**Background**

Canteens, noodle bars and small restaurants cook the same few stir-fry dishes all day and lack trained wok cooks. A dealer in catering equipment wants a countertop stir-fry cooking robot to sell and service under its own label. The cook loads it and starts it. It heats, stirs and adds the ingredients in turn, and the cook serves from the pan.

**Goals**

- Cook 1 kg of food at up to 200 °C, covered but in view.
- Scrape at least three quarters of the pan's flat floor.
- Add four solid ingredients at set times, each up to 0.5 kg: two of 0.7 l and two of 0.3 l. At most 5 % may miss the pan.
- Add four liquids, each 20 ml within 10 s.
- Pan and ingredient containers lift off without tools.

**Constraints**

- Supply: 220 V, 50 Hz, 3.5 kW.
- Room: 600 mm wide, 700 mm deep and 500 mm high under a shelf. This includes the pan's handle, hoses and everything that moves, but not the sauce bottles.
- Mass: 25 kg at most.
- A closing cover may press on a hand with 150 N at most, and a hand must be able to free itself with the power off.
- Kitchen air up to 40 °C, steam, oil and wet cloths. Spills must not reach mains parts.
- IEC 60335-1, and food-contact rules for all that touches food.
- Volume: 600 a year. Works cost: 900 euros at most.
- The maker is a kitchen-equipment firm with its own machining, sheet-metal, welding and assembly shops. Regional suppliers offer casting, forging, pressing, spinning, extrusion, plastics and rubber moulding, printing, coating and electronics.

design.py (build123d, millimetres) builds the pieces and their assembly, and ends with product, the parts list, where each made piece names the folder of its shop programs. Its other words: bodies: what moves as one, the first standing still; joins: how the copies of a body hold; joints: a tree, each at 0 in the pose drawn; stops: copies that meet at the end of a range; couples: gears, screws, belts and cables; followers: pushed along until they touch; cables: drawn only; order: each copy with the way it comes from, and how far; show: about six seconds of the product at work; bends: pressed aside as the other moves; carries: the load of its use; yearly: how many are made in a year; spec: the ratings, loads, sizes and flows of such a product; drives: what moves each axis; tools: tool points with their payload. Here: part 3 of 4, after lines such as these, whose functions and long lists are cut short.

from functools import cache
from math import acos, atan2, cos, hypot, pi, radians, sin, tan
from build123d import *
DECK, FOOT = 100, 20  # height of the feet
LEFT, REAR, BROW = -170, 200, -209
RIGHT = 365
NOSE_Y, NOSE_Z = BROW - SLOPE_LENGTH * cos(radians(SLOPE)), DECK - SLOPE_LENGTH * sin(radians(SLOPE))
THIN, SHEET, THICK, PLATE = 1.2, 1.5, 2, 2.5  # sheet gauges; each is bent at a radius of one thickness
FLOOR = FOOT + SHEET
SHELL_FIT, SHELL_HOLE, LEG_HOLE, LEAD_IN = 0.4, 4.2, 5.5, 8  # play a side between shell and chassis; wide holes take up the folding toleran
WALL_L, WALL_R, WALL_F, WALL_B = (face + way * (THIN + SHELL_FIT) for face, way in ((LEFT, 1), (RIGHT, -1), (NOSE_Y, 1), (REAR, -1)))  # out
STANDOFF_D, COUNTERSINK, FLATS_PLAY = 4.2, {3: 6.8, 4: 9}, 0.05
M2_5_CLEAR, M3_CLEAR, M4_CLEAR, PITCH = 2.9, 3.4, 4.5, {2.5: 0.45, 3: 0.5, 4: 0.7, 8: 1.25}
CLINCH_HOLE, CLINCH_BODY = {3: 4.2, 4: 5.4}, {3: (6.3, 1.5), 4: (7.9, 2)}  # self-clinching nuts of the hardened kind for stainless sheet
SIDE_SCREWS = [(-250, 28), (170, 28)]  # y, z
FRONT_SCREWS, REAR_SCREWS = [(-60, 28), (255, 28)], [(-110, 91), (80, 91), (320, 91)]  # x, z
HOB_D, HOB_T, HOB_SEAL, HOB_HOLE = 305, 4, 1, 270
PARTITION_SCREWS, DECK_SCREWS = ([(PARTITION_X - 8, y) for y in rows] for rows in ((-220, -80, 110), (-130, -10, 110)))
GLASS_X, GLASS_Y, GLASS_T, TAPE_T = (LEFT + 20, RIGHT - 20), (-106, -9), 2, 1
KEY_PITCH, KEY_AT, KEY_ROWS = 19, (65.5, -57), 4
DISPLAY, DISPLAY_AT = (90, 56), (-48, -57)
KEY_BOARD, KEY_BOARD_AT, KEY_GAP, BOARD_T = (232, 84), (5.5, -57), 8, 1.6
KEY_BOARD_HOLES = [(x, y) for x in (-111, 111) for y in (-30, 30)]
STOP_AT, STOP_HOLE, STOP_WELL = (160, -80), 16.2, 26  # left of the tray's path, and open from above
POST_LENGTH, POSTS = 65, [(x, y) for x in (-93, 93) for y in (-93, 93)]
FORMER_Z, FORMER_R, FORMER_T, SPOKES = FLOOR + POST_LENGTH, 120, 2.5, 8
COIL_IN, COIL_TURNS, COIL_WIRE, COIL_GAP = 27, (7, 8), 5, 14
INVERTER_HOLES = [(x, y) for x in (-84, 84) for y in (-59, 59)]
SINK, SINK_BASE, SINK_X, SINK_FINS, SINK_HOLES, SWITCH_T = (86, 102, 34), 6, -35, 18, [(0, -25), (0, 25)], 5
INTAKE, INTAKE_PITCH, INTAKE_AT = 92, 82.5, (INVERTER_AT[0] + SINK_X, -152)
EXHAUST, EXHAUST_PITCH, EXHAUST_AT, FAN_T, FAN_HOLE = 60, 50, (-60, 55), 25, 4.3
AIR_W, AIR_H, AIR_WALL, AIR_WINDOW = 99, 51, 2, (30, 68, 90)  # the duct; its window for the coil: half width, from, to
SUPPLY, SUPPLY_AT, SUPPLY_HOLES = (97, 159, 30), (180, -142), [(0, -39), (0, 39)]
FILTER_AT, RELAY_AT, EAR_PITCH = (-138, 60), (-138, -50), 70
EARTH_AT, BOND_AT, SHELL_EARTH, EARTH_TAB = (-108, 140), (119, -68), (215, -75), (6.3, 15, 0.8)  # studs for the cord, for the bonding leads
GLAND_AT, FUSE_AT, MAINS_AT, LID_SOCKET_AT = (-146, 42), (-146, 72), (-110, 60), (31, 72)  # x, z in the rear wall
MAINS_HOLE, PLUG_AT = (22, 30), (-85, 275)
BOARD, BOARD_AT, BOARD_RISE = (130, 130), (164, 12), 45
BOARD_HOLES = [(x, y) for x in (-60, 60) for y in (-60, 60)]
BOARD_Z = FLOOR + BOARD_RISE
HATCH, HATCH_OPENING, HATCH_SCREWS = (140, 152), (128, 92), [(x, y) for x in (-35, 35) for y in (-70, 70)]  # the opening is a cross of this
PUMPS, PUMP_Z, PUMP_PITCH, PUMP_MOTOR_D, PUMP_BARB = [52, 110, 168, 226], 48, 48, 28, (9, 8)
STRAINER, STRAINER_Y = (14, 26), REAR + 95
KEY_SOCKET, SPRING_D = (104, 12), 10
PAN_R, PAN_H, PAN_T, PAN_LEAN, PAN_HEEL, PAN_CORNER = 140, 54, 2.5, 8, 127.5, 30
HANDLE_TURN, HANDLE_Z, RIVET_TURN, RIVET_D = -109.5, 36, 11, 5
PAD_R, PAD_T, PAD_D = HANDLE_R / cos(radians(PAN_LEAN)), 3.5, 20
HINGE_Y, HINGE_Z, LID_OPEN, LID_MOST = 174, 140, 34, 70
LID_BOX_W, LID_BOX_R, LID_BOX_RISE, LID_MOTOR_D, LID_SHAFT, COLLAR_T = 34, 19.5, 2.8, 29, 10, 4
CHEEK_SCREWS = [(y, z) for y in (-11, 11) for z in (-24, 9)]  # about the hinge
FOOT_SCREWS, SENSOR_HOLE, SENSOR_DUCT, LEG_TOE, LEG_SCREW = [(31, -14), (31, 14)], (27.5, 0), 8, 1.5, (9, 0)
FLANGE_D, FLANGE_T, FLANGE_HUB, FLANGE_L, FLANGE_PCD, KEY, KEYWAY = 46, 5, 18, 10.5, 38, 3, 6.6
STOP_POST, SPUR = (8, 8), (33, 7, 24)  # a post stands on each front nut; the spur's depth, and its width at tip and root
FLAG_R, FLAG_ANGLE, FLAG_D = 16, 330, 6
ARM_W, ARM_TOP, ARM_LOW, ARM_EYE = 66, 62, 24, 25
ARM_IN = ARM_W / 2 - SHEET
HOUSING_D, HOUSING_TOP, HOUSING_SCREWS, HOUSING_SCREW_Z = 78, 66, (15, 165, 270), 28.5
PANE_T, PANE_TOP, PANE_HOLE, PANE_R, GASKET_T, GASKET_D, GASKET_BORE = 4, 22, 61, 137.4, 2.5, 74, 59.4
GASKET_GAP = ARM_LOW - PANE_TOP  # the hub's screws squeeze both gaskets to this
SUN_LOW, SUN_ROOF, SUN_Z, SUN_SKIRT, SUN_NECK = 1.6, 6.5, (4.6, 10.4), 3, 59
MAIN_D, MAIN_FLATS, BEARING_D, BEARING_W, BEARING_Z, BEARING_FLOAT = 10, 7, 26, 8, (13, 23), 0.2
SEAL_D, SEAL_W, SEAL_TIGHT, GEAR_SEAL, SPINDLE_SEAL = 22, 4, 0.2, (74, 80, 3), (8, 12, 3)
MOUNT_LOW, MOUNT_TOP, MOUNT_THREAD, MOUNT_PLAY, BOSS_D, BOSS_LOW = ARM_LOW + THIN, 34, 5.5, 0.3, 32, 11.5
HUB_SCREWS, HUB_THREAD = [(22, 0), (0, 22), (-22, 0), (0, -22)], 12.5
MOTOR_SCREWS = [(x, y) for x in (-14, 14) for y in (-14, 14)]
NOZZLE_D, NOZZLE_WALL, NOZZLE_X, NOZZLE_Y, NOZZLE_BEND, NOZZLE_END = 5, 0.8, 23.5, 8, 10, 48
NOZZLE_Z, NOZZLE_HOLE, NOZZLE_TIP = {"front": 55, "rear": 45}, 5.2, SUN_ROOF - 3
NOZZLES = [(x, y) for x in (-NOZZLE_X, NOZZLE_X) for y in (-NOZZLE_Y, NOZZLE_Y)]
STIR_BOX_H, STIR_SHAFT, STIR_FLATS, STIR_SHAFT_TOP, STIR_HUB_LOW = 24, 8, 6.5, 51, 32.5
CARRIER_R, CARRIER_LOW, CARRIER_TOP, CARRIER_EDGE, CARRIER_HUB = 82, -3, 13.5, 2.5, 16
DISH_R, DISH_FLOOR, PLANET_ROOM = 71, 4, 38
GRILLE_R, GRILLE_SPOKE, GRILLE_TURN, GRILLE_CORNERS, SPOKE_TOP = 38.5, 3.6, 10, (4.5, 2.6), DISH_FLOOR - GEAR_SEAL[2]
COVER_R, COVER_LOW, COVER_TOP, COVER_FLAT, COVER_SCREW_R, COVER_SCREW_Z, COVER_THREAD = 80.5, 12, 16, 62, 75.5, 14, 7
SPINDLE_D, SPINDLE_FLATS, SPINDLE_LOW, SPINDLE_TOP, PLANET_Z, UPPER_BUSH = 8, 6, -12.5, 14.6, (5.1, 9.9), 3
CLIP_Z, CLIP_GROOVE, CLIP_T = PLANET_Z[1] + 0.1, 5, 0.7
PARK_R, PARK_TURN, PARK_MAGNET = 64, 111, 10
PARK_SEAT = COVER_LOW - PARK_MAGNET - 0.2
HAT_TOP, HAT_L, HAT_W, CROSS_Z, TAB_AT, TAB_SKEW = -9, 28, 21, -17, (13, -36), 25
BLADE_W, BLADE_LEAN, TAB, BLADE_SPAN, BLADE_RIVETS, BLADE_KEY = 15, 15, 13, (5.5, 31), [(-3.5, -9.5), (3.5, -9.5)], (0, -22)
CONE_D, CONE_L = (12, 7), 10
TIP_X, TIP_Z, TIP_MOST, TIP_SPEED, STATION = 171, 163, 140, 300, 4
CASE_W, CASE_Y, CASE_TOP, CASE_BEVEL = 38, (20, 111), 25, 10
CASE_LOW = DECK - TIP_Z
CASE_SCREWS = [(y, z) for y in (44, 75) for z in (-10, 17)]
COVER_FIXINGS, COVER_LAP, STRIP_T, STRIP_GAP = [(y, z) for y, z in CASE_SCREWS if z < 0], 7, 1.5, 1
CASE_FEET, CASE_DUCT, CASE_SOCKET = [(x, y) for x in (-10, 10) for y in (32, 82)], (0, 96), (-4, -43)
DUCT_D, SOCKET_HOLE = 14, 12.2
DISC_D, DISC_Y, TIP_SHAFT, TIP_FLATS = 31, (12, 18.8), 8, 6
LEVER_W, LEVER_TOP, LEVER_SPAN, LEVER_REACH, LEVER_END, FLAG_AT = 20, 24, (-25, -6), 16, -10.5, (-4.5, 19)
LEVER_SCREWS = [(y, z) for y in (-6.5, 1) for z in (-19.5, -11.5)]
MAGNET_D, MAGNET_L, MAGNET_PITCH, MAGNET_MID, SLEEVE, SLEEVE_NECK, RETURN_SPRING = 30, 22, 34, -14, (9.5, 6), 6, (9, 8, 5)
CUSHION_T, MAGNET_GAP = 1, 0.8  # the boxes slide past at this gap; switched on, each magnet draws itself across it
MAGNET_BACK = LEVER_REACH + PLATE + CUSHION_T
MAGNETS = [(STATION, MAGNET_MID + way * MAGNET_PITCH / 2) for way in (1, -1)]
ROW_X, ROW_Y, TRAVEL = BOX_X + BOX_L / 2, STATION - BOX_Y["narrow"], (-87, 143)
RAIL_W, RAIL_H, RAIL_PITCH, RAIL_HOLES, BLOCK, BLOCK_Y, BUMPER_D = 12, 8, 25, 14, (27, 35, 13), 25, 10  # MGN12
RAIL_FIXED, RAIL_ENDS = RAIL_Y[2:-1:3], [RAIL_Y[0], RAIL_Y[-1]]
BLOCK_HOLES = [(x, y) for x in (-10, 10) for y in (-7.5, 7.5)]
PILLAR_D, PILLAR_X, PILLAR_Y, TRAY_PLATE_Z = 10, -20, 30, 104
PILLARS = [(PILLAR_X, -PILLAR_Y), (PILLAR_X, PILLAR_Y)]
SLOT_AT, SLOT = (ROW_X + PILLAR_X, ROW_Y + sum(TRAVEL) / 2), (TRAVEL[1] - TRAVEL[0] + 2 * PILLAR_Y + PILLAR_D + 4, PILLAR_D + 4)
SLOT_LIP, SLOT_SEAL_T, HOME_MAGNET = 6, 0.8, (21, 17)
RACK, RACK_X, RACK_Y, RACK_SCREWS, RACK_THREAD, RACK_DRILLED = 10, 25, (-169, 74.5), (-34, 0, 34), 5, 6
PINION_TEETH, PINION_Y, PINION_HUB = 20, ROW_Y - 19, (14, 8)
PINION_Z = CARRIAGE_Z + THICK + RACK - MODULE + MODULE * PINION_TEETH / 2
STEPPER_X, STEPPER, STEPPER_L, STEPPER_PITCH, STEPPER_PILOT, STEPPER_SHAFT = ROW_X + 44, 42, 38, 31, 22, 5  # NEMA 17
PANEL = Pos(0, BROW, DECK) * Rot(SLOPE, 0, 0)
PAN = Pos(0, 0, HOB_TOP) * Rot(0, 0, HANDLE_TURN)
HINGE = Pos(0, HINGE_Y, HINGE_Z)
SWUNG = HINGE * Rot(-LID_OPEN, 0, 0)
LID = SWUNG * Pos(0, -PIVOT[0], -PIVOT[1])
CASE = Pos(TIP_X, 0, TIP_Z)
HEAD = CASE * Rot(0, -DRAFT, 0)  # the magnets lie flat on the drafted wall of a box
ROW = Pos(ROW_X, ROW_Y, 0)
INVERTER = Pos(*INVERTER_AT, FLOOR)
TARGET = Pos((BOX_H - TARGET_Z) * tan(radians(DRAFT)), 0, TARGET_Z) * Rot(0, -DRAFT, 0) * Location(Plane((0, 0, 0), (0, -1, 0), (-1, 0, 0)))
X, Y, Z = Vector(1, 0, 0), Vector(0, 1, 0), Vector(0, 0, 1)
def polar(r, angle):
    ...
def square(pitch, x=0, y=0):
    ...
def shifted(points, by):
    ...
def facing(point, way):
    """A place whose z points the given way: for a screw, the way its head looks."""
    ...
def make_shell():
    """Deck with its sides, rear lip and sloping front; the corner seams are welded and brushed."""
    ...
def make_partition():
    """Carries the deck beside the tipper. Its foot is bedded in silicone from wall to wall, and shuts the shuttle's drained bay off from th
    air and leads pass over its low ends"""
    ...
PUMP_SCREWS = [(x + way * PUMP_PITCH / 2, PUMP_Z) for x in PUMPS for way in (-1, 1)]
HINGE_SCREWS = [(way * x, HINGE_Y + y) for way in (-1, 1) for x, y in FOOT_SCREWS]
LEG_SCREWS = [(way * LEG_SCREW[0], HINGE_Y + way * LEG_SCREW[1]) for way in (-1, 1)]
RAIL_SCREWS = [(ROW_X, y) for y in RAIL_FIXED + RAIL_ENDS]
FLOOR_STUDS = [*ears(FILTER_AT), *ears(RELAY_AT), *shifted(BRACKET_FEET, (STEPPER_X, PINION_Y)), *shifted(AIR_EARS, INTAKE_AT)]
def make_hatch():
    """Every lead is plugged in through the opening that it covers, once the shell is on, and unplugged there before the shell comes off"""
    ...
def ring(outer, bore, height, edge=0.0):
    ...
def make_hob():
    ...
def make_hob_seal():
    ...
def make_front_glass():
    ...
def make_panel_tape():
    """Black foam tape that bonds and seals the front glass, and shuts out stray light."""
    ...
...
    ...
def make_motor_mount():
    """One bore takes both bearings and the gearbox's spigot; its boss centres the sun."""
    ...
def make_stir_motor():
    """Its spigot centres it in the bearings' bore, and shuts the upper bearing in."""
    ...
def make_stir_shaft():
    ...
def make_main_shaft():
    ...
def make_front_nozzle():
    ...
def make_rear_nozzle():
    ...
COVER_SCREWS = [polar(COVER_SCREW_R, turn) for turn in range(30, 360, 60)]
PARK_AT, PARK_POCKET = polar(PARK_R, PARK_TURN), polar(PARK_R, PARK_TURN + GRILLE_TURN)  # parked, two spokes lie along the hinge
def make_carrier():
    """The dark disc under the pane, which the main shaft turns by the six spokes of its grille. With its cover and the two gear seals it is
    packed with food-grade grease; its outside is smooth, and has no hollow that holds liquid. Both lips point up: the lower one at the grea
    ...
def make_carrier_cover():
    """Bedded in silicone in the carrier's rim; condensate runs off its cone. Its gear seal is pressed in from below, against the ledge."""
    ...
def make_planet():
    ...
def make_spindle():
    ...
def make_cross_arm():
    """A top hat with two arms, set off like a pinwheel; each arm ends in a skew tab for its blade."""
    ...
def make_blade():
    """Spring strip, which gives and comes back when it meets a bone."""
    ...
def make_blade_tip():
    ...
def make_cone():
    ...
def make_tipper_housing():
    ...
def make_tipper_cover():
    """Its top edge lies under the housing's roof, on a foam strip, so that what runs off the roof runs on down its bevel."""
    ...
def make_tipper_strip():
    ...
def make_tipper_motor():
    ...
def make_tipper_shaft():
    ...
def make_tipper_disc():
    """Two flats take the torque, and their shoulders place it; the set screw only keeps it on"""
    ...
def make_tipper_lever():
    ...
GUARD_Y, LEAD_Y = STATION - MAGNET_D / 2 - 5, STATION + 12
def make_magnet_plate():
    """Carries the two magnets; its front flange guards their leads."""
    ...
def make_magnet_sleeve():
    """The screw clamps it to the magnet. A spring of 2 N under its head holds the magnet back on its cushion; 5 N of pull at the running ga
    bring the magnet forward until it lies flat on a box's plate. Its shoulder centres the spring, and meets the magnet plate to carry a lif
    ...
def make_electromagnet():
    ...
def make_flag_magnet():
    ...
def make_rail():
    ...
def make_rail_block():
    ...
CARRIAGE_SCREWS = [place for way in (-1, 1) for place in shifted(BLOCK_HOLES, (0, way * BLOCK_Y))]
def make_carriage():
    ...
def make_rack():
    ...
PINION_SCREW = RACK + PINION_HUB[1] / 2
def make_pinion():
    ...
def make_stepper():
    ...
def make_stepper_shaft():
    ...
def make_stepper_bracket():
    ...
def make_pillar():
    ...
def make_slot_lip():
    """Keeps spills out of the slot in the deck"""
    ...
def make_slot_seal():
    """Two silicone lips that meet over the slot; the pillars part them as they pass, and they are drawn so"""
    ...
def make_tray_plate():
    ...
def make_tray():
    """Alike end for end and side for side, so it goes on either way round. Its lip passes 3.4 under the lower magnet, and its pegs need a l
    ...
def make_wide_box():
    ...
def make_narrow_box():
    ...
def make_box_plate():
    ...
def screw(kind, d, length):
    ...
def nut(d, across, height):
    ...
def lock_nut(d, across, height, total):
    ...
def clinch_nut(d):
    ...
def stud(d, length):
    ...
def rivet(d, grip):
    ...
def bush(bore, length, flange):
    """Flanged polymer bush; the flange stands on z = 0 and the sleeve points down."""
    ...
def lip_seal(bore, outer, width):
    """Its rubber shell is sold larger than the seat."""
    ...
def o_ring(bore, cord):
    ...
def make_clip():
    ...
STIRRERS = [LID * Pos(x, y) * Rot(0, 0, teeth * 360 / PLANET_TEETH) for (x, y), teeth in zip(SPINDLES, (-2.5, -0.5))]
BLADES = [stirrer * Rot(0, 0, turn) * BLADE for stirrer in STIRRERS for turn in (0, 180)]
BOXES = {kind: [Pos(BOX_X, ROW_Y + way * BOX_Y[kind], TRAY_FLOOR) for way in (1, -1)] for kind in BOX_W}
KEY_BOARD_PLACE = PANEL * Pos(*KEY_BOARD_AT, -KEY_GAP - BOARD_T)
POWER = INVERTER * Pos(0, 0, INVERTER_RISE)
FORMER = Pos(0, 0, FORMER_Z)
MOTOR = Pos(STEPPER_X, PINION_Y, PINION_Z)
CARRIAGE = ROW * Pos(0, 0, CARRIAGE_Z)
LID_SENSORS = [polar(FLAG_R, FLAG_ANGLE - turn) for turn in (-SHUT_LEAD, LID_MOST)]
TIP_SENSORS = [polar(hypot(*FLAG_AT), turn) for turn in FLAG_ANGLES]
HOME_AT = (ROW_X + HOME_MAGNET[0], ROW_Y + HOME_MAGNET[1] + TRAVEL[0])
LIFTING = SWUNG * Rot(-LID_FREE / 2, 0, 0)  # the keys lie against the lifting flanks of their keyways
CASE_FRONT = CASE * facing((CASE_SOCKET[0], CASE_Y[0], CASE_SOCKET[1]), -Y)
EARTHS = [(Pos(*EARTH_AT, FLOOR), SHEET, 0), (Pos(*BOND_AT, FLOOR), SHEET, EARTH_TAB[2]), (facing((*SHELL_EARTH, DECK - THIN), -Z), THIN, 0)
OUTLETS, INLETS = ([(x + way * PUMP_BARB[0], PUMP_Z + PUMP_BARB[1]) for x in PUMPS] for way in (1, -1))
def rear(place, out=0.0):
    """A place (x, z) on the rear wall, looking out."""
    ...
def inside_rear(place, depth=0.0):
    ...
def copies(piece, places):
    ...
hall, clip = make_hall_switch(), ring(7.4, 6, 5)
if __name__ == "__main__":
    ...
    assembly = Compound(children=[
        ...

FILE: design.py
        Pos(*INTAKE_AT, FLOOR) * make_intake_fan(),  # Intake fan-1
        Location(Plane((EXHAUST_AT[0], WALL_B - SHEET, EXHAUST_AT[1]), X, -Y)) * make_exhaust_fan(),  # Exhaust fan-1
        *copies(stud(4, 35), [Pos(x, y, FOOT) for x, y in square(INTAKE_PITCH, *INTAKE_AT)] + [inside_rear(place, -SHEET) for place in square(EXHAUST_PITCH, *EXHAUST_AT)]),  # Fan stud
        *copies(lock_nut(4, 7, 3.2, 5), [Pos(x, y, FLOOR + FAN_T) for x, y in square(INTAKE_PITCH, *INTAKE_AT)]),  # Fan nut
        *copies(lock_nut(4, 7, 3.2, 5), [inside_rear(place, FAN_T) for place in square(EXHAUST_PITCH, *EXHAUST_AT)]),  # Fan nut
        Pos(*INTAKE_AT, FLOOR + AIR_H) * Rot(0, 180, 0) * make_air_duct(),  # Air duct-1
        Pos(*SUPPLY_AT, FLOOR) * make_supply(),  # Power supply-1
        *copies(screw("pan", 3, 5), [facing((x, y, FOOT), -Z) for x, y in shifted(SUPPLY_HOLES, SUPPLY_AT)]),  # Supply screw
        Pos(*FILTER_AT, FLOOR) * make_filter(),  # Mains filter-1
        Pos(*RELAY_AT, FLOOR) * make_relay(),  # Heater relay-1
        *copies(stud(3, 8), [Pos(x, y, FOOT) for x, y in FLOOR_STUDS]),  # Floor stud
        *copies(lock_nut(3, 5.5, 2.4, 4), [Pos(x, y, FLOOR + THICK) for x, y in FLOOR_STUDS]),  # Floor nut
        *copies(stud(4, 10), [place * Pos(0, 0, -t) for place, t, _ in EARTHS]),  # Earth stud
        *copies(ring(8, 4.3, 0.5), [place for place, *_ in EARTHS]),  # Earth washer
        *copies(ring(10, 4.3, 1), [place * Pos(0, 0, 0.5) for place, *_ in EARTHS]),  # Earth lug
        Pos(*BOND_AT, FLOOR + 1.5) * make_earth_tab(),  # Earth tab-1
        *copies(lock_nut(4, 7, 3.2, 5), [place * Pos(0, 0, 1.5 + tab) for place, _, tab in EARTHS]),  # Earth nut
        rear(GLAND_AT) * make_gland(),  # Cord gland-1
        inside_rear(GLAND_AT) * nut(20, 24, 5),  # Gland nut-1
        Pos(*PLUG_AT) * make_plug(),  # Mains plug-1
        rear(FUSE_AT) * make_fuse_holder(),  # Fuse holder-1
        inside_rear(FUSE_AT) * nut(15, 19, 3),  # Fuse nut-1
        Pos(MAINS_AT[0], WALL_B, MAINS_AT[1]) * make_mains_switch(),  # Mains switch-1
        rear(LID_SOCKET_AT) * make_panel_socket(),  # Lid socket-1
        inside_rear(LID_SOCKET_AT) * nut(12, 14, 2.5),  # Socket nut-1
        rear(LID_SOCKET_AT) * make_cable_plug(),  # Lid plug-1
        *copies(make_pump(), [Pos(x, WALL_B, PUMP_Z) for x in PUMPS]),  # Dosing pump
        *copies(screw("pan", 3, 6), [rear(place, 3) for place in PUMP_SCREWS]),  # Pump screw
        *copies(clinch_nut(3), [inside_rear(place) for place in PUMP_SCREWS]),  # Pump nut
        *copies(clip, [rear(place, 25) for place in OUTLETS + INLETS]),  # Hose clip
        *copies(make_strainer(), [facing((x, STRAINER_Y, STRAINER[0] / 2), Y) for x, _ in INLETS]),  # Strainer
        *copies(stud(3, 8), [Pos(x, y, FOOT) for x, y in shifted(BOARD_HOLES, BOARD_AT)]),  # Board stud
        *copies(spacer(3, 5.5, BOARD_RISE), [Pos(x, y, FLOOR) for x, y in shifted(BOARD_HOLES, BOARD_AT)]),  # Board standoff
        Pos(*BOARD_AT, BOARD_Z) * make_motion_board(),  # Motion board-1
        *copies(screw("pan", 3, 6), [Pos(x, y, BOARD_Z + BOARD_T) for x, y in shifted(BOARD_HOLES, BOARD_AT)]),  # Board screw
        Pos(*BOARD_AT, FOOT - THIN) * make_hatch(),  # Hatch-1
        *copies(clinch_nut(3), [Pos(x, y, FLOOR) for x, y in shifted(HATCH_SCREWS, BOARD_AT)]),  # Hatch nut
        *copies(screw("pan", 3, 5), [facing((x, y, FOOT - THIN), -Z) for x, y in shifted(HATCH_SCREWS, BOARD_AT)]),  # Hatch screw
        # induction hob
        INVERTER * make_inverter_tray(),  # Inverter tray-1
        POWER * make_inverter(),  # Inverter-1
        *copies(make_capacitor(), [POWER * Pos(x, 25, BOARD_T) for x in (25, 43.5, 62, 80.5)]),  # Resonant capacitor
        POWER * Pos(36, -30, BOARD_T) * make_choke(),  # Choke-1
        POWER * Pos(SINK_X, 0, BOARD_T + SWITCH_T) * make_heat_sink(),  # Heat sink-1
        *copies(screw("pan", 3, 12), [POWER * facing((SINK_X + x, y, 0), -Z) for x, y in SINK_HOLES]),  # Sink screw
        *copies(stud(3, 15), [INVERTER * Pos(x, y, -SHEET) for x, y in INVERTER_HOLES]),  # Inverter stud
        *copies(lock_nut(3, 5.5, 2.4, 4), [POWER * Pos(x, y, BOARD_T) for x, y in INVERTER_HOLES]),  # Inverter nut
        *copies(make_coil_post(), [Pos(x, y, FLOOR) for x, y in POSTS]),  # Coil post
        *copies(screw("pan", 4, 8), [facing((x, y, FOOT), -Z) for x, y in POSTS]),  # Post screw
        FORMER * make_coil_former(),  # Coil former-1
        *copies(screw("pan", 4, 8), [FORMER * Pos(x, y, FORMER_T) for x, y in POSTS]),  # Former screw
        *copies(make_ferrite(), [FORMER * Rot(0, 0, k * 360 / SPOKES) for k in range(SPOKES)]),  # Ferrite bar
        FORMER * Pos(0, 0, FORMER_T) * make_coil(),  # Induction coil-1
        FORMER * Pos(0, 0, FORMER_T + COIL_WIRE) * make_mica(),  # Mica sheet-1
        *copies(make_thermistor(), [FORMER * Pos(x, y, FORMER_T) for x, y in THERMISTORS]),  # Thermistor
        # shell and front panel
        Location() * make_shell(),  # Shell-1
        *copies(screw("button", 3, 6), [facing((x, y, z), way) for x, way in ((LEFT, -X), (RIGHT, X)) for y, z in SIDE_SCREWS]),  # Shell screw
        *copies(screw("button", 3, 6), [facing((x, NOSE_Y, z), -Y) for x, z in FRONT_SCREWS] + [rear(place, SHELL_FIT + THIN) for place in REAR_SCREWS]),  # Shell screw
        *copies(screw("button", 3, 6), [Pos(x, y, DECK) for x, y in DECK_SCREWS]),  # Shell screw
        *copies(clinch_nut(3), [facing((x, y, z), way) for x, way in ((WALL_L + SHEET, X), (WALL_R - SHEET, -X)) for y, z in SIDE_SCREWS]),  # Shell nut
        *copies(clinch_nut(3), [facing((x, WALL_F + SHEET, z), Y) for x, z in FRONT_SCREWS] + [inside_rear(place) for place in REAR_SCREWS]),  # Shell nut
        Location() * make_partition(),  # Partition-1
        *copies(clinch_nut(3), [Pos(x, y, FLOOR + THIN) for x, y in PARTITION_SCREWS] + [facing((x, y, DECK - 2 * THIN), -Z) for x, y in DECK_SCREWS]),  # Partition nut
        *copies(screw("pan", 3, 5), [facing((x, y, FOOT), -Z) for x, y in PARTITION_SCREWS]),  # Partition screw
        Pos(0, 0, DECK) * make_hob_seal(),  # Hob seal-1
        Pos(0, 0, DECK + HOB_SEAL) * make_hob(),  # Hob glass-1
        Pos(*SLOT_AT, DECK) * make_slot_lip(),  # Slot lip-1
        Pos(*SLOT_AT, DECK + PLATE) * make_slot_seal(),  # Slot seal-1
        Pos(0, 0, DECK) * Rot(0, 0, HANDLE_TURN) * make_pan_stop(),  # Pan stop-1
        PANEL * make_panel_tape(),  # Panel tape-1
        PANEL * Pos(0, 0, TAPE_T) * make_front_glass(),  # Front glass-1
        *copies(ring(STANDOFF_D, 3, KEY_GAP), [PANEL * facing((x, y, 0), -Z) for x, y in shifted(KEY_BOARD_HOLES, KEY_BOARD_AT)]),  # Key standoff
        KEY_BOARD_PLACE * make_key_board(),  # Key board-1
        *copies(screw("pan", 3, 6), [KEY_BOARD_PLACE * facing((x, y, 0), -Z) for x, y in KEY_BOARD_HOLES]),  # Key board screw
        PANEL * Pos(*KEY_AT, -KEY_GAP) * make_light_guide(),  # Light guide-1
        *copies(ring(SPRING_D, SPRING_D - 0.8, KEY_GAP + TAPE_T), [PANEL * Pos(x, y, -KEY_GAP) for x, y in shifted(KEYS, KEY_AT)]),  # Touch spring
        PANEL * Pos(*DISPLAY_AT, -KEY_GAP) * make_display(),  # Display-1
        PANEL * Pos(*STOP_AT) * make_stop_button(),  # Stop button-1
        PANEL * facing((*STOP_AT, -THIN), -Z) * nut(16, 19, 3),  # Stop nut-1
        # pan
        PAN * make_pan(),  # Pan-1
        PAN * HANDLE * make_pan_handle(),  # Pan handle-1
        *copies(rivet(RIVET_D, PAN_T + PAD_T), [PAN * HANDLE * place for place in HANDLE_RIVETS]),  # Handle rivet
        # lid hinge
        *copies(make_hinge_cheek(), [HINGE * Rot(0, 0, turn) for turn in (180, 0)]),  # Hinge cheek
        HINGE * make_hinge_hood(),  # Hinge hood-1
        *copies(make_hinge_leg(), [HINGE * Rot(0, 0, turn) for turn in (180, 0)]),  # Hinge leg
        *copies(screw("button", 4, 8), [facing((x, y, DECK - THIN - PLATE), -Z) for x, y in HINGE_SCREWS if y > HINGE_Y]),  # Hinge screw
        *copies(screw("button", 4, 16), [facing((x, y, DECK - THIN - PLATE), -Z) for x, y in HINGE_SCREWS if y < HINGE_Y]),  # Stop screw
        *copies(clinch_nut(4), [Pos(x, y, DECK + PLATE) for x, y in HINGE_SCREWS]),  # Hinge nut
        *copies(ring(STOP_POST[0], 4, STOP_POST[1]), [Pos(x, y, DECK + PLATE + CLINCH_BODY[4][1]) for x, y in HINGE_SCREWS if y < HINGE_Y]),  # Stop post
        *copies(screw("button", 4, 6), [facing((x, y, FOOT), -Z) for x, y in LEG_SCREWS]),  # Leg screw
        *copies(clinch_nut(4), [Pos(x, y, FLOOR + PLATE) for x, y in LEG_SCREWS]),  # Leg nut

        Pos(0, HINGE_Y, DECK - (COLLAR_T - LID_BOX_RISE) / 2) * ring(LID_BOX_W, LID_MOTOR_D, COLLAR_T),  # Hinge collar-1
        HINGE * Pos(*SENSOR_HOLE, HINGE_LOW + PLATE) * grommet(SENSOR_DUCT, 6.4, 2 * PLATE + THIN),  # Hinge grommet-1
        HINGE * make_lid_motor(),  # Lid gearmotor-1
        LIFTING * make_lid_shaft(),  # Lid shaft-1
        *copies(screw("button", 4, 8), [HINGE * facing((way * CHEEK_OUT, y, z), X * way) for way in (-1, 1) for y, z in CHEEK_SCREWS]),  # Cheek screw
        *copies(bush(LID_SHAFT, PLATE, 18), [HINGE * facing((way * CHEEK_OUT, 0, 0), X * way) for way in (-1, 1)]),  # Hinge bush
        *copies(make_key(), [LIFTING * Pos(way * KEY_X, 0, 0) for way in (-1, 1)]),  # Shaft key
        *copies(make_hinge_flange(), [SWUNG * Location(Plane((way * ARM_IN, 0, 0), Z, X * -way)) for way in (-1, 1)]),  # Hinge flange
        SWUNG * facing((ARM_IN, *polar(FLAG_R, FLAG_ANGLE)), -X) * ring(FLAG_D, 0, FLANGE_T),  # Lid magnet-1
        *copies(hall, [HINGE * Location(Plane((CHEEK_OUT, y, z), (0, z, -y), X)) for y, z in LID_SENSORS]),  # Lid sensor
        # arm and lid
        *copies(make_arm_cheek(), [LID * Pos(x, 0, 0) for x in (-ARM_W / 2, ARM_IN)]),  # Arm cheek
        LID * make_arm_back(),  # Arm back-1
        LID * make_arm_belly(),  # Arm belly-1
        LID * make_arm_floor(),  # Arm floor-1
        *copies(screw("pan", 3, 6), [SWUNG * facing((way * ARM_W / 2, y, z), X * way) for way in (-1, 1) for y, z in FLANGE_SCREWS]),  # Arm screw
        LID * make_motor_housing(),  # Motor housing-1
        LID * Pos(0, 0, HOUSING_TOP - SHEET) * make_housing_cap(),  # Housing cap-1
        *copies(screw("button", 3, 6), [LID * place for place in HOUSING_FIXINGS]),  # Housing screw
        LID * make_lid_pane(),  # Lid pane-1
        LID * make_lid_rim(),  # Lid rim-1
        LID * make_lid_seal(),  # Lid seal-1
        *copies(make_pane_gasket(), [LID * Pos(0, 0, z - (GASKET_T - GASKET_GAP) / 2) for z in (PANE_TOP - PANE_T - GASKET_GAP, PANE_TOP)]),  # Pane gasket
        LID * Pos(*PARK_AT, MOUNT_LOW) * hall,  # Park sensor-1
        # stirrer drive
        LID * make_sun_hub(),  # Sun hub-1
        LID * make_motor_mount(),  # Motor mount-1
        *copies(screw("countersunk", 4, 20), [LID * Pos(x, y, MOUNT_TOP) for x, y in HUB_SCREWS]),  # Hub screw
        LID * Pos(0, 0, MOUNT_TOP) * make_stir_motor(),  # Stirrer gearmotor-1
        LID * Pos(0, 0, MOUNT_TOP) * make_stir_shaft(),  # Stirrer motor shaft-1
        *copies(screw("button", 4, 30), [LID * Pos(x, y, MOUNT_TOP + STIR_BOX_H) for x, y in MOTOR_SCREWS]),  # Motor screw
        *copies(make_front_nozzle(), [LID * Pos(way * NOZZLE_X, 0, 0) for way in (-1, 1)]),  # Front nozzle
        *copies(make_rear_nozzle(), [LID * Pos(way * NOZZLE_X, 0, 0) for way in (-1, 1)]),  # Rear nozzle
        *copies(clip, [LID * facing((x, NOZZLE_END - 7, NOZZLE_Z["rear" if y > 0 else "front"]), Y) for x, y in NOZZLES]),  # Hose clip
        *copies(ring(BEARING_D, 15.5, BEARING_W), [LID * Pos(0, 0, z) for z in BEARING_Z]),  # Bearing outer ring
        *copies(ring(15.1, MAIN_D, BEARING_W), [LID * Pos(0, 0, z) for z in BEARING_Z]),  # Bearing inner ring
        LID * facing((0, 0, SUN_ROOF + SEAL_W), -Z) * lip_seal(MAIN_D, SEAL_D, SEAL_W),  # Main seal-1
        LID * make_main_shaft(),  # Main shaft-1
        LID * make_carrier(),  # Carrier-1
        LID * facing((0, 0, CARRIER_LOW), -Z) * ring(12, 4.3, 1),  # Carrier washer-1
        LID * facing((0, 0, CARRIER_LOW - 1), -Z) * screw("button", 4, 10),  # Carrier screw-1
        LID * make_carrier_cover(),  # Carrier cover-1
        *copies(screw("countersunk", 3, 8), [LID * Pos(x, y, COVER_SCREW_Z) for x, y in COVER_SCREWS]),  # Cover screw
        *copies(lip_seal(*GEAR_SEAL), [LID * Pos(0, 0, z) for z in (SPOKE_TOP, COVER_LOW)]),  # Gear seal
        LID * Pos(*PARK_POCKET, PARK_SEAT) * ring(PARK_MAGNET, 0, PARK_MAGNET),  # Park magnet-1
        *copies(bush(SPINDLE_D, DISH_FLOOR - CARRIER_LOW - SPINDLE_SEAL[2], 13), [place * Pos(0, 0, DISH_FLOOR) for place in STIRRERS]),  # Lower bush
        *copies(bush(SPINDLE_FLATS, UPPER_BUSH, 12), [place * facing((0, 0, COVER_LOW), -Z) for place in STIRRERS]),  # Upper bush
        *copies(lip_seal(*SPINDLE_SEAL), [place * facing((0, 0, CARRIER_LOW + SPINDLE_SEAL[2]), -Z) for place in STIRRERS]),  # Spindle seal
        # stirrers
        *copies(make_spindle(), STIRRERS),  # Spindle
        *copies(make_planet(), STIRRERS),  # Planet
        *copies(make_clip(), [place * Pos(0, 0, CLIP_Z) for place in STIRRERS]),  # Spindle clip
        *copies(make_cross_arm(), STIRRERS),  # Cross arm
        *copies(make_cone(), STIRRERS),  # Cone
        *copies(screw("pan", 3, 14), [place * facing((0, 0, HAT_TOP - THICK - CONE_L), -Z) for place in STIRRERS]),  # Cone screw
        *copies(make_blade(), BLADES),  # Blade
        *copies(make_blade_tip(), BLADES),  # Blade tip
        *copies(rivet(2, THIN + THICK), [place * Pos(u, v, THIN) for place in BLADES for u, v in BLADE_RIVETS]),  # Blade rivet
        # tipper
        CASE * make_tipper_housing(),  # Tipper housing-1
        CASE * make_tipper_cover(),  # Tipper cover-1
        CASE * make_tipper_strip(),  # Tipper strip-1
        CASE * make_tipper_motor(),  # Tipper gearmotor-1
        HEAD * make_tipper_shaft(),  # Tipper shaft-1
        *copies(screw("pan", 3, 6), [CASE * facing((-CASE_W / 2, y, z), -X) for y, z in CASE_SCREWS] + [CASE * facing((CASE_W / 2, y, z), X) for y, z in COVER_FIXINGS]),  # Tipper screw
        *copies(screw("pan", 3, 5), [CASE * facing((x, y, CASE_LOW - THIN), -Z) for x, y in CASE_FEET]),  # Tipper foot screw
        *copies(clinch_nut(3), [CASE * Pos(x, y, CASE_LOW + SHEET) for x, y in CASE_FEET]),  # Tipper nut
        CASE * facing((0, CASE_Y[0], 0), -Y) * bush(TIP_SHAFT, SHEET, 13),  # Tipper bush-1
        CASE * facing((0, (CASE_Y[0] + DISC_Y[1]) / 2, 0), Y) * o_ring(13, 1.5),  # Tipper seal-1
        CASE_FRONT * make_panel_socket(),  # Magnet socket-1
        CASE * facing((CASE_SOCKET[0], CASE_Y[0] + SHEET, CASE_SOCKET[1]), Y) * nut(12, 14, 2.5),  # Socket nut-2
        CASE_FRONT * make_cable_plug(),  # Magnet plug-1
        CASE * Pos(*CASE_DUCT, CASE_LOW + SHEET) * grommet(DUCT_D, 11, SHEET + THIN),  # Duct grommet-1
        *copies(hall, [CASE * Location(Plane((x, CASE_Y[0] + SHEET, z), X, Y)) for x, z in TIP_SENSORS]),  # Tipper sensor
        HEAD * Location(Plane((0, DISC_Y[0], 0), X, Y)) * make_tipper_disc(),  # Tipper disc-1
        HEAD * facing((-TIP_FLATS / 2 - 10, sum(DISC_Y) / 2, 0), -X) * screw("set", 4, 10),  # Disc screw-1
        HEAD * make_tipper_lever(),  # Tipper lever-1
        HEAD * facing((FLAG_AT[0], DISC_Y[0], FLAG_AT[1]), Y) * make_flag_magnet(),  # Flag magnet-1
        HEAD * facing((FLAG_AT[0], DISC_Y[0] - PLATE, FLAG_AT[1]), -Y) * screw("button", 3, 6),  # Flag screw-1
        HEAD * make_magnet_plate(),  # Magnet plate-1
        *copies(screw("button", 2.5, 5), [HEAD * facing((LEVER_REACH - PLATE, y, z), -X) for y, z in LEVER_SCREWS]),  # Lever screw
        *copies(make_electromagnet(), [HEAD * facing((MAGNET_BACK, y, z), X) for y, z in MAGNETS]),  # Electromagnet
        *copies(ring(14, SLEEVE_NECK + 0.4, CUSHION_T), [HEAD * facing((MAGNET_BACK - CUSHION_T, y, z), X) for y, z in MAGNETS]),  # Magnet cushion
        *copies(ring(*RETURN_SPRING), [HEAD * facing((LEVER_REACH, y, z), -X) for y, z in MAGNETS]),  # Magnet spring
        *copies(make_magnet_sleeve(), [HEAD * facing((LEVER_REACH, y, z), X) for y, z in MAGNETS]),  # Magnet sleeve
        *copies(screw("button", 4, 16), [HEAD * facing((LEVER_REACH - SLEEVE[1], y, z), -X) for y, z in MAGNETS]),  # Magnet screw
        HEAD * Location(Plane((LEVER_REACH + 10, GUARD_Y + PLATE, MAGNET_MID), X, Y)) * hall,  # Box sensor-1
        # shuttle
        Pos(ROW_X, 0, FLOOR) * make_rail(),  # Rail-1
        *copies(screw("cap", 3, 8), [Pos(ROW_X, y, FLOOR + 3.5) for y in RAIL_FIXED]),  # Rail screw
        *copies(clinch_nut(3), [facing((x, y, FOOT), -Z) for x, y in RAIL_SCREWS]),  # Rail nut
        *copies(ring(6, 3.2, 9), [Pos(ROW_X, y, FLOOR + 3.5) for y in RAIL_ENDS]),  # Bumper sleeve
        *copies(ring(BUMPER_D, 5.6, 4.4), [Pos(ROW_X, y, FLOOR + RAIL_H) for y in RAIL_ENDS]),  # Rail bumper
        *copies(screw("pan", 3, 16), [Pos(ROW_X, y, FLOOR + RAIL_H + 4.5) for y in RAIL_ENDS]),  # Bumper screw
        *copies(make_rail_block(), [ROW * Pos(0, way * BLOCK_Y, FLOOR) for way in (-1, 1)]),  # Rail block
        CARRIAGE * make_carriage(),  # Carriage-1
        *copies(screw("pan", 3, 5), [CARRIAGE * Pos(x, y, THICK) for x, y in CARRIAGE_SCREWS]),  # Carriage screw
        CARRIAGE * Pos(RACK_X, 0, THICK) * make_rack(),  # Rack-1
        *copies(screw("pan", 3, 6), [CARRIAGE * facing((RACK_X, y, 0), -Z) for y in RACK_SCREWS]),  # Rack screw
        *copies(make_pillar(), [CARRIAGE * Pos(x, y, THICK) for x, y in PILLARS]),  # Pillar
        *copies(screw("button", 4, 10), [CARRIAGE * facing((x, y, 0), -Z) for x, y in PILLARS] + [ROW * Pos(x, y, TRAY_PLATE_Z + THICK) for x, y in PILLARS]),  # Pillar screw
        CARRIAGE * facing((*HOME_MAGNET, 0), -Z) * ring(6, 0, 3),  # Home magnet-1
        Pos(*HOME_AT, FLOOR) * hall,  # Home sensor-1
        MOTOR * make_stepper_bracket(),  # Stepper bracket-1
        MOTOR * make_stepper(),  # Stepper-1
        MOTOR * make_stepper_shaft(),  # Stepper shaft-1
        *copies(screw("pan", 3, 6), [MOTOR * facing((-THICK, y, z), -X) for y, z in square(STEPPER_PITCH)]),  # Stepper screw
        Location(Plane((ROW_X + RACK_X - RACK / 2, PINION_Y, PINION_Z), Z, X)) * make_pinion(),  # Pinion-1
        Pos(ROW_X + RACK_X - RACK / 2 + PINION_SCREW, PINION_Y, PINION_Z + STEPPER_SHAFT / 2 - 0.5 + 5) * screw("set", 3, 5),  # Pinion screw-1
        ROW * Pos(0, 0, TRAY_PLATE_Z) * make_tray_plate(),  # Tray plate-1
        ROW * make_tray(),  # Tray-1
        *copies(make_wide_box(), BOXES["wide"]),  # Wide box
        *copies(make_narrow_box(), BOXES["narrow"]),  # Narrow box
        *copies(make_box_plate(), [place * TARGET for place in BOXES["wide"] + BOXES["narrow"]]),  # Box plate
    ])


# ================================================================ product
def each(name, *numbers):
    """Copies by number: each("Pin", 4) is Pin-1 to Pin-4, each("Pin", 3, 4) is Pin-3 and Pin-4."""
    first, last = numbers if len(numbers) == 2 else (1, *numbers)
    return [f"{name}-{k}" for k in range(first, last + 1)]


def made(name, material, finish, **more):
    return {name: {"folder": name.lower().replace(" ", "_"), "material": material, "finish": finish, **more}}


def bought(name, what, finish="stainless steel", grams=None, **more):
    return {name: {"bought": what, "finish": finish, **({"grams": grams} if grams else {}), **more}}


def thread(d, start, end, male=False, pitch=None):
    return {"male": male, "d": d, "pitch": pitch or PITCH[d], "from": list(start), "to": list(end)}


def spot(frame, x, y, z):
    return [round(v, 2) for v in (frame * Pos(x, y, z)).position]


def heading(frame, x, y, z):
    return [round(v, 4) for v in (frame * Pos(x, y, z)).position - frame.position]


def put(names, way, travel=30, **more):
    return {"put": [names] if isinstance(names, str) else names, "from": list(way), "travel": travel, **more}


def group(name, *steps):
    return {"group": name, "steps": list(steps)}


def start(name):
    return {"put": [name]}


STAINLESS, FREE_CUTTING, BRUSHED = "stainless steel 304", "stainless steel 303", "brushed stainless steel"
LID_MOTOR = "worm gear motor 24 V 20 W 750:1, self-locking, with an overload clutch of 12 N m on its double shaft 10, and Hall encoder"
STIR_MOTOR = "worm gear motor 24 V 25 W 100:1, class F with thermal cut-out, self-locking, output bore 8, with Hall encoder for 125 C"
TIP_MOTOR = "worm gear motor 24 V 20 W 100:1, self-locking, shaft 8 with two flats, with Hall encoder"
STEP_MOTOR = "stepper motor NEMA 17, 1.2 A, 0.36 N m"
GUIDE = "stainless linear guide MGN12, rail 345 with two sealed MGN12C blocks"
HALL = "Hall switch 5 V, potted, self-adhesive"
# The screws of hinge, head, stirrers, tipper and shuttle are bought with a locking patch, DIN 267-28
SCREWS = {"Supply screw": "ISO7045 M3x5", "Pump screw": "ISO7045 M3x6", "Partition screw": "ISO7045 M3x5", "Leg screw": "ISO7380 M4x6", "Hatch screw": "ISO7045 M3x5", "Stop screw": "ISO7380 M4x16",
          "Board screw": "ISO7045 M3x6", "Sink screw": "ISO7045 M3x12", "Post screw": "ISO7045 M4x8", "Former screw": "ISO7045 M4x8",
          "Shell screw": "ISO7380 M3x6", "Key board screw": "ISO7045 M3x6", "Hinge screw": "ISO7380 M4x8", "Cheek screw": "ISO7380 M4x8", "Arm screw": "ISO7045 M3x6",
          "Housing screw": "ISO7380 M3x6", "Hub screw": "ISO10642 M4x20", "Motor screw": "ISO7380 M4x30", "Carrier screw": "ISO7380 M4x10", "Cover screw": "ISO10642 M3x8",
          "Cone screw": "ISO7045 M3x14", "Tipper screw": "ISO7045 M3x6", "Tipper foot screw": "ISO7045 M3x5", "Disc screw": "ISO4026 M4x10", "Flag screw": "ISO7380 M3x6",
          "Lever screw": "ISO7380 M2.5x5", "Magnet screw": "ISO7380 M4x16", "Rail screw": "ISO4762 M3x8", "Bumper screw": "ISO7045 M3x16", "Carriage screw": "ISO7045 M3x5",
          "Rack screw": "ISO7045 M3x6", "Pillar screw": "ISO7380 M4x10", "Stepper screw": "ISO7045 M3x6", "Pinion screw": "ISO4026 M3x5",
          "Fan stud": "STUD M4x35", "Floor stud": "STUD M3x8", "Board stud": "STUD M3x8", "Inverter stud": "STUD M3x15", "Earth stud": "STUD M4x10",
          "Fan nut": "ISO10511 M4", "Floor nut": "ISO10511 M3", "Inverter nut": "ISO10511 M3", "Earth nut": "ISO10511 M4",
          **{f"{name} nut": "CLINCH M3" for name in ("Shell", "Pump", "Rail", "Partition", "Tipper", "Hatch")}, "Hinge nut": "CLINCH M4", "Leg nut": "CLINCH M4",
          "Foot nut": "ISO4032 M8", "Key standoff": "STANDOFF M3x8", "Handle rivet": "RIVET 5x6",
          "Blade rivet": "RIVET 2x3.2", "Spindle clip": "DIN6799 5", "Bearing outer ring": "BEARING 6000", "Bearing inner ring": "BEARING 6000",
          "Lid magnet": "MAGNET 6x5", "Home magnet": "MAGNET 6x3"}
SHEET_PIECES = ["Shell", "Chassis", "Slot lip", "Hinge cheek", "Hinge hood", "Hinge leg", "Arm cheek", "Arm back", "Arm belly", "Arm floor", "Housing cap", "Hatch", "Cross arm",
                "Partition", "Tipper housing", "Tipper cover", "Tipper lever", "Magnet plate", "Carriage", "Stepper bracket", "Tray plate", "Pan stop"]
PIECES = [
    *(made(name, STAINLESS, BRUSHED) for name in SHEET_PIECES + ["Motor housing", "Tipper disc", "Front nozzle", "Rear nozzle"]),
    *(made(name, FREE_CUTTING, "stainless steel") for name in ("Hinge flange", "Main shaft", "Spindle", "Planet", "Cone", "Magnet sleeve", "Pillar", "Rack")),
    made("Blade", "stainless spring steel 301", BRUSHED),
    made("Pan", "stainless steel 430", BRUSHED, inside="#2b2b2d paint"),
    made("Pan handle", STAINLESS, "polished stainless steel"),
    made("Lid rim", STAINLESS, "polished stainless steel", set=True),
    made("Pane gasket", "silicone", "grey rubber"),
    made("Panel tape", "foam", "black rubber"),
    made("Sun hub", "PPSU", "black plastic"),
    made("Motor mount", "aluminium 6061-T6", "aluminium"),
    *(made(name, "aluminium 6061-T6", "#34343a anodised aluminium") for name in ("Carrier", "Carrier cover")),
    made("Blade tip", "silicone", "#dc3c32 rubber"),
    made("Pinion", "brass C360", "brass"),
    made("Tray", "PP", "white plastic"),
    made("Wide box", "PP", "white plastic"),
    made("Narrow box", "PP", "white plastic"),
    made("Box plate", "stainless steel 430", "blackened steel"),
    made("Coil former", "PBT-GF30 V0", "black plastic"),
    made("Inverter tray", "PBT-GF30 V0", "#6f9fd8 plastic"),
    made("Air duct", "PBT-GF30 V0", "black plastic"),
    made("Heat sink", "aluminium 6063-T6", "aluminium"),
    made("Light guide", "PC", "#3f7fe8 plastic"),
    made("Motion board", "FR4", "green plastic"),
    made("Key board", "FR4", "black plastic"),
    *(bought(name, what) for name, what in SCREWS.items()),
    bought("Foot", "rubber foot 36 x 20 with M8 stud", "black rubber", 30, threads=[thread(8, (0, 0, 0), (0, 0, 11), True)]),
    bought("Hob glass", "glass-ceramic hob disc 305 x 4", "#101014 plastic", 750, material="glass"),
    bought("Hob seal", "silicone adhesive bead", "black rubber", 14, material="silicone"),
    bought("Front glass", "toughened smoked touch glass 495 x 97 x 2, drilled 26", "#20242c clear", 238, material="glass"),
    bought("Lid pane", "toughened glass lid pane 275 x 4, drilled 61 and twice 12", "clear", 580, material="glass"),
    bought("Display", "LCD module 90 x 56, 5 V, serial", "#16305c plastic", 45),
    bought("Touch spring", "touch key spring 10 x 0.4, free length 11, with solder leg", "blackened steel", 0.3),
    bought("Stop button", "latching stop button 16 mm, IP65, 2 NC, 24 V 6 A", "red plastic", 25, threads=[thread(16, (0, 0, 0), (0, 0, -10), True, 1)]),
    bought("Stop nut", "lock nut M16x1", "black plastic", 2, threads=[thread(16, (0, 0, 0), (0, 0, 3), pitch=1)]),
    bought("Intake fan", "fan 92 x 25, 24 V 8 W", "black plastic", 100),
    bought("Exhaust fan", "fan 60 x 25, 24 V 2 W", "black plastic", 55),
    bought("Power supply", "enclosed power supply 220 V to 24 V 6.5 A 150 W", "aluminium", 480, threads=[thread(3, (x, y, 0), (x, y, 6)) for x, y in SUPPLY_HOLES]),
    bought("Mains filter", "mains filter 250 V 20 A", "zinc steel", 120),
    bought("Heater relay", "power relay, 2 poles 250 V 30 A, coil 24 V 1.7 W", "black plastic", 85),
    bought("Earth lug", "ring lug M4 for 2.5 mm2", "brass", 0.5),
    bought("Earth tab", "earth tab 6.3 x 0.8 with eye M4, for a locking receptacle", "brass", 1),
    bought("Board standoff", "brass hexagon spacer M3 x 45", "brass", 9, threads=[thread(3, (0, 0, 0), (0, 0, 10)), thread(3, (0, 0, BOARD_RISE), (0, 0, BOARD_RISE - 10))]),
    bought("Earth washer", "toothed lock washer DIN 6797 M4", grams=0.1),
    bought("Cord gland", "cable gland M20 with cord clamp", "black plastic", 12, threads=[thread(20, (0, 0, 0), (0, 0, -9), True, 1.5)]),
    bought("Mains plug", "moulded mains plug 250 V 20 A with earth", "black plastic", 60),
    bought("Gland nut", "lock nut M20x1.5", "black plastic", 3, threads=[thread(20, (0, 0, 0), (0, 0, 5), pitch=1.5)]),
    bought("Fuse holder", "sealed panel fuse holder IP67 with fuse 250 V 20 A", "black plastic", 14, threads=[thread(15, (0, 0, 0), (0, 0, -10), True, 1)]),
    bought("Fuse nut", "lock nut M15x1", "black plastic", 2, threads=[thread(15, (0, 0, 0), (0, 0, 3), pitch=1)]),
    bought("Mains switch", "snap-in rocker switch IP65 with silicone boot, 2 poles 250 V 20 A", "black plastic", 18),
    *(bought(f"{name} socket", "panel socket M12, IP67, 8 pins, 2 A", "chrome", 8, threads=[thread(12, (0, 0, 0), (0, 0, -8), True, 1), thread(12, (0, 0, 2), (0, 0, 8), True, 1)])
      for name in ("Lid", "Magnet")),
    bought("Socket nut", "lock nut M12x1", "chrome", 1, threads=[thread(12, (0, 0, 0), (0, 0, 2.5), pitch=1)]),
    *(bought(f"{name} plug", "keyed cable plug M12, IP67, 8 pins, with screw ring and cord clamp", "chrome", 14, threads=[thread(12, (0, 0, 3), (0, 0, 8), pitch=1)]) for name in ("Lid", "Magnet")),
    bought("Hose clip", "stainless ear clamp 7 for hose 4 x 6", grams=0.5),
    bought("Strainer", "weighted stainless suction strainer 14 x 26, with barb for hose 4 x 6", grams=26),
    bought("Slot seal", "twin silicone wiper lip 26 x 0.8", "grey rubber", 7, material="silicone", flexible=True),
    bought("Lid seal", "clear silicone lip seal for a lid's skirt of 260", "clear", 11, material="silicone"),
    bought("Stop post", "stainless round spacer M4, 8 x 8", grams=2.4, threads=[thread(4, (0, 0, 0), (0, 0, STOP_POST[1]))]),
    bought("Hinge collar", "closed-cell silicone foam ring 29 x 34 x 4", "grey rubber", 0.5, material="foam"),
    bought("Tipper strip", "self-adhesive closed-cell silicone foam strip 6 x 1.5", "grey rubber", 0.3, material="foam"),
    bought("Hinge grommet", "rubber grommet 8 x 6.4, for a wall of 6", "black rubber", 1, material="rubber"),
    bought("Duct grommet", "rubber grommet 14 x 11, for a wall of 3", "black rubber", 1, material="rubber"),
    bought("Dosing pump", "peristaltic pump 24 V 6 W, 3 ml/s, for 4 x 6 hose", "#3a3d44 plastic", 120),
    bought("Inverter", "lacquered induction inverter board 220 V 3.5 kW, set to draw 3.3 kW at most, with opto-isolated link (4 kV), pan detection, dry-pan cut-back, sink thermistor and over-temperature cut-out", "#1d5f8a plastic", 290),
    bought("Resonant capacitor", "film capacitor 0.33 uF 1200 V", "black plastic", 24),
    bought("Choke", "ring choke 400 uH 20 A", "copper", 80),
    bought("Coil post", "brass hexagon spacer M4 x 65", "brass", 26, threads=[thread(4, (0, 0, 0), (0, 0, 10)), thread(4, (0, 0, POST_LENGTH), (0, 0, POST_LENGTH - 10))]),
    bought("Induction coil", "two-ring litz wire induction coil 232, 220 V 3500 W", "copper", 480),
    bought("Ferrite bar", "ferrite bar 75 x 15 x 5", "#2a2a2a plastic", 27, material="ferrite"),
    bought("Mica sheet", "mica disc 230 x 0.5", "#c9c2ae plastic", 40, material="mica"),
    bought("Thermistor", "NTC thermistor 100k with thermal fuse 216 C in a silicone holder", "white rubber", 4, material="silicone"),
    bought("Lid gearmotor", LID_MOTOR, "zinc steel", 420, threads=[thread(4, (way * LID_BOX_W / 2, y, z), (way * 5, y, z)) for way in (-1, 1) for y, z in CHEEK_SCREWS]),
    bought("Lid shaft", LID_MOTOR, "steel", 40),
    bought("Shaft key", "parallel key DIN 6885 3 x 3 x 10", "steel", 1),
    bought("Hinge bush", "flanged polymer bush 10 x 12 x 3.5", "#d8c88a plastic", 1, material="PA6"),
    bought("Stirrer gearmotor", STIR_MOTOR, "zinc steel", 340),
    bought("Stirrer motor shaft", STIR_MOTOR, "steel", 20),
    bought("Main seal", "FKM lip seal 10 x 22 x 4", "black rubber", 2, material="rubber FKM"),
    bought("Gear seal", "thin FKM lip seal 74 x 80 x 3", "black rubber", 4, material="rubber FKM"),
    bought("Carrier washer", "stainless washer DIN 9021 M4", grams=0.8),
    bought("Park magnet", "samarium-cobalt magnet 10 x 10", grams=6.6),
    bought("Spindle seal", "FKM lip seal 8 x 12 x 3", "black rubber", 1, material="rubber FKM"),
    bought("Lower bush", "flanged PEEK bush 8 x 10 x 5", "#d8c88a plastic", 1),
    bought("Upper bush", "flanged PEEK bush 6 x 8 x 4", "#d8c88a plastic", 1),
    bought("Tipper gearmotor", TIP_MOTOR, "zinc steel", 260,
           threads=[thread(3, (way * (CASE_W / 2 - SHEET), y, z), (way * 10, y, z)) for way, places in ((-1, CASE_SCREWS), (1, COVER_FIXINGS)) for y, z in places]),
    bought("Tipper shaft", TIP_MOTOR, "steel", 17),
    bought("Tipper bush", "flanged polymer bush 8 x 10 x 2.5", "#d8c88a plastic", 1, material="PA6"),
    bought("Tipper seal", "ORING 13x1.5", "black rubber"),
    bought("Flag magnet", "pot magnet 6 x 7 with M3 thread", "stainless steel", 1, threads=[thread(3, (0, 0, 0), (0, 0, 4.5))]),
    bought("Electromagnet", "holding electromagnet 30 x 22, 24 V 4 W, 100 N", "#d9cbbd paint", 85, threads=[thread(4, (0, 0, 0), (0, 0, 10))]),
    bought("Magnet cushion", "silicone washer 6.4 x 14 x 1", "grey rubber", 0.2, material="silicone"),
    bought("Magnet spring", "stainless compression spring 9 x 0.5, free length 10.5, 0.36 N/mm", grams=0.2),
    bought("Lid sensor", "Hall switch 5 V, on at 10 mT, off at 7 mT, potted, self-adhesive", "black plastic", 1),
    *(bought(name, HALL, "black plastic", 1) for name in ("Tipper sensor", "Home sensor")),
    bought("Park sensor", "Hall switch 5 V, potted, for 150 C", "black plastic", 1),
    bought("Box sensor", "reflex light sensor 5 V, potted, self-adhesive", "black plastic", 1),
    bought("Rail", GUIDE, "steel", 220),
    bought("Rail block", GUIDE, "steel", 34, threads=[thread(3, (x, y, BLOCK[2]), (x, y, BLOCK[2] - 4)) for x, y in BLOCK_HOLES]),
    bought("Rail bumper", "rubber buffer ring 10 x 5.6 x 4.4", "black rubber", 1, material="rubber"),
    bought("Bumper sleeve", "stainless spacer 6 x 3.2 x 9", grams=1.4),
    bought("Stepper", STEP_MOTOR, "black paint", 270, threads=[thread(3, (0, y, z), (5, y, z)) for y, z in square(STEPPER_PITCH)]),
    bought("Stepper shaft", STEP_MOTOR, "steel", 6),
]


def stirrer(k):
    return [f"{name}-{k}" for name in ("Spindle", "Planet", "Spindle clip", "Cross arm", "Cone", "Cone screw")] + \
        each("Blade", 2 * k - 1, 2 * k) + each("Blade tip", 2 * k - 1, 2 * k) + each("Blade rivet", 4 * k - 3, 4 * k)


BODIES = {
    "frame": ["Chassis-1"],
    "lid shaft": ["Lid shaft-1", *each("Shaft key", 2)],
    "lid": ["Arm back-1", "Arm belly-1", "Arm floor-1", "Motor housing-1", "Housing cap-1", "Lid pane-1", "Lid rim-1", "Lid seal-1", "Park sensor-1", "Sun hub-1", "Motor mount-1",
            "Stirrer gearmotor-1", "Main seal-1", "Lid magnet-1", *each("Arm cheek", 2), *each("Arm screw", 12), *each("Housing screw", 3), *each("Pane gasket", 2), *each("Hub screw", 4),
            *each("Motor screw", 4), *each("Front nozzle", 2), *each("Rear nozzle", 2), *each("Bearing outer ring", 2), *each("Hinge flange", 2), *each("Hose clip", 9, 12)],
    "carrier": ["Carrier-1", "Main shaft-1", "Stirrer motor shaft-1", "Carrier washer-1", "Carrier screw-1", "Carrier cover-1", "Park magnet-1", *each("Bearing inner ring", 2),
                *each("Cover screw", 6), *each("Lower bush", 2), *each("Upper bush", 2), *each("Spindle seal", 2), *each("Gear seal", 2)],
    "left stirrer": stirrer(1),
    "right stirrer": stirrer(2),
    "tipper": ["Tipper lever-1", "Tipper shaft-1", "Tipper disc-1", "Disc screw-1", "Flag magnet-1", "Flag screw-1", "Magnet plate-1", "Box sensor-1", *each("Lever screw", 4), *each("Magnet cushion", 2),
               *each("Electromagnet", 2), *each("Magnet sleeve", 2), *each("Magnet spring", 2), *each("Magnet screw", 2)],
    "shuttle": ["Carriage-1", "Rack-1", "Home magnet-1", "Tray plate-1", "Tray-1", "Narrow box-2", "Box plate-1", "Box plate-2", "Box plate-4", *each("Wide box", 2),
                *each("Rail block", 2), *each("Carriage screw", 8), *each("Rack screw", 3), *each("Pillar", 2), *each("Pillar screw", 4)],
    "pinion": ["Pinion-1", "Stepper shaft-1", "Pinion screw-1"],
    "box": ["Narrow box-1", "Box plate-3"],
}


def joined(how, base, *names):
    return [[name, base, how] for name in names]


ALL_BOXES = each("Wide box", 2) + each("Narrow box", 2)
FROM_BELOW = [*each("Board stud", 4), *each("Fan stud", 4), *each("Floor stud", len(FLOOR_STUDS)), *each("Inverter stud", 4), *each("Earth stud", 2), *each("Rail nut", len(RAIL_SCREWS))]
JOINS = [
    # self-clinching studs, standoffs and nuts
    *joined("press", "Chassis-1", *FROM_BELOW, *each("Fan stud", 5, 8), *each("Shell nut", 9), *each("Pump nut", 8), *each("Hatch nut", 4)),
    *joined("press", "Shell-1", "Earth stud-3", *each("Key standoff", 4)),
    *joined("press", "Partition-1", *each("Partition nut", 6)), *joined("press", "Tipper housing-1", *each("Tipper nut", 4)),
    *(join for k in (1, 2) for join in joined("press", f"Hinge cheek-{k}", *each("Hinge nut", 2 * k - 1, 2 * k)) + joined("press", f"Hinge leg-{k}", f"Leg nut-{k}")),
    *([f"Rail bumper-{k}", f"Bumper sleeve-{k}", "press"] for k in (1, 2)),
    *joined("snap", "Chassis-1", "Mains switch-1"), *joined("snap", "Hinge leg-2", "Hinge grommet-1"), *joined("snap", "Shell-1", "Duct grommet-1"),
    *joined("solder", "Inverter-1", "Choke-1", *each("Resonant capacitor", 4)), *joined("solder", "Key board-1", "Display-1", *each("Touch spring", len(KEYS))), *joined("glue", "Key board-1", "Light guide-1"),
    *joined("glue", "Coil former-1", "Induction coil-1", *each("Ferrite bar", 8)), *joined("glue", "Induction coil-1", "Mica sheet-1"),
    *joined("glue", "Shell-1", "Hob seal-1", "Panel tape-1", "Slot lip-1"), *joined("glue", "Panel tape-1", "Front glass-1"),
    *joined("glue", "Slot lip-1", "Slot seal-1"), *joined("glue", "Hob seal-1", "Hob glass-1"), *joined("rests", "Hob glass-1", "Pan-1"),
    *joined("glue", "Chassis-1", "Home sensor-1", "Partition-1"), *joined("glue", "Carriage-1", "Home magnet-1"), *joined("glue", "Hinge cheek-2", *each("Lid sensor", 2)),
    *joined("glue", "Hinge flange-2", "Lid magnet-1"), *joined("glue", "Arm floor-1", "Park sensor-1"), *joined("glue", "Carrier-1", "Park magnet-1", "Carrier cover-1"),
    *joined("glue", "Tipper housing-1", *each("Tipper sensor", 2)), *joined("glue", "Magnet plate-1", "Box sensor-1"), *joined("glue", "Tipper cover-1", "Tipper strip-1"),
    # TIG welds, ground and brushed
    *joined("weld", "Hinge cheek-1", "Hinge hood-1"), *joined("weld", "Tipper lever-1", "Tipper disc-1"), *joined("weld", "Shell-1", "Pan stop-1"),
    *joined("weld", "Arm back-1", *each("Arm cheek", 2)), *joined("weld", "Arm belly-1", *each("Arm cheek", 2)),
    *joined("weld", "Motor housing-1", "Housing cap-1", "Arm back-1", *each("Arm cheek", 2)),
    *joined("crimp", "Lid pane-1", "Lid rim-1"), *joined("glue", "Lid rim-1", "Lid seal-1"), *joined("glue", "Sun hub-1", *each("Front nozzle", 2), *each("Rear nozzle", 2)),
    *joined("glue", "Motor mount-1", *each("Bearing outer ring", 2)),  # they slide in, on retaining compound
    *joined("press", "Sun hub-1", "Main seal-1"), *joined("press", "Main shaft-1", *each("Bearing inner ring", 2)),
    *joined("press", "Carrier-1", "Gear seal-1", *each("Lower bush", 2), *each("Spindle seal", 2)), *joined("press", "Carrier cover-1", "Gear seal-2", *each("Upper bush", 2)),
    *([f"Hinge bush-{k}", f"Hinge cheek-{k}", "press"] for k in (1, 2)), *joined("press", "Tipper housing-1", "Tipper bush-1"),
    *([f"Blade tip-{k}", f"Blade-{k}", "overmould"] for k in range(1, 5)),
    *([name, f"Box plate-{k}", "overmould"] for k, name in enumerate(ALL_BOXES, 1)),
    *joined("rests", "Tray plate-1", "Tray-1"), *joined("rests", "Tray-1", "Narrow box-2", *each("Wide box", 2)),
]

LID_UP, LID_DOWN, PANEL_OUT, PANEL_IN = heading(LID, 0, 0, 1), heading(LID, 0, 0, -1), heading(PANEL, 0, 0, 1), heading(PANEL, 0, 0, -1)
HEAD_OUT, HEAD_IN = heading(HEAD, 1, 0, 0), heading(HEAD, -1, 0, 0)

WIDE_OPEN, SHUT = LID_MOST - LID_OPEN, -LID_OPEN
JOINTS = [
    {"name": "lid", "type": "hinge", "on": "frame", "moves": "lid shaft", "at": [0, HINGE_Y, HINGE_Z], "axis": [-1, 0, 0], "range": [SHUT, WIDE_OPEN]},
    # The lost motion: a hand, or what lies under the sinking lid, lifts it off the keys, as far as the stop posts. Pushed down, it slips the gearmotor's clutch.
    # The range counts from the lid's place as drawn; from shut it is all of LID_MOST.
    {"name": "lid lift", "type": "hinge", "on": "lid shaft", "moves": "lid", "at": [0, HINGE_Y, HINGE_Z], "axis": [-1, 0, 0], "range": [0, WIDE_OPEN], "holds_by": "hand"},
    {"name": "carrier", "type": "hinge", "on": "lid", "moves": "carrier", "at": spot(LID, 0, 0, MOUNT_TOP), "axis": LID_DOWN},
    *({"name": name, "type": "hinge", "on": "carrier", "moves": name, "at": spot(place, 0, 0, 5), "axis": LID_DOWN} for name, place in zip(("left stirrer", "right stirrer"), STIRRERS)),
    {"name": "shuttle", "type": "slide", "on": "frame", "moves": "shuttle", "at": [ROW_X, ROW_Y, FLOOR + RAIL_H / 2], "axis": [0, 1, 0], "range": list(TRAVEL)},
    {"name": "pinion", "type": "hinge", "on": "frame", "moves": "pinion", "at": [STEPPER_X, PINION_Y, PINION_Z], "axis": [1, 0, 0]},
    {"name": "tipper", "type": "hinge", "on": "frame", "moves": "tipper", "at": [TIP_X, CASE_Y[0], TIP_Z], "axis": [0, -1, 0], "range": [0, TIP_MOST], "after": {"lid": WIDE_OPEN}},
    # A box has no hinge: it stands in the tray, the cook lifts it out, and the magnets swing it about the tipper's axis.
    # All four are tipped alike, and only the one at the station is given the joint
    {"name": "box", "type": "turn-slide", "on": "shuttle", "moves": "box", "at": [TIP_X, STATION, TIP_Z], "axis": [0, 0, 1], "about": [0, -1, 0],
     "range": {"slide": [0, 250], "turn": [0, TIP_MOST]}, "loose": True, "after": {"lid": WIDE_OPEN}},
]


def stirrer_steps(k):
    steps = [start(f"Cross arm-{k}")]
    for n in (2 * k - 1, 2 * k):
        out = heading(BLADES[n - 1], 0, 0, 1)
        steps += [put(f"@blade {n}", out, 10), put(each("Blade rivet", 2 * n - 1, 2 * n), out, 10)]
    return group(f"stirrer {k}", *steps)
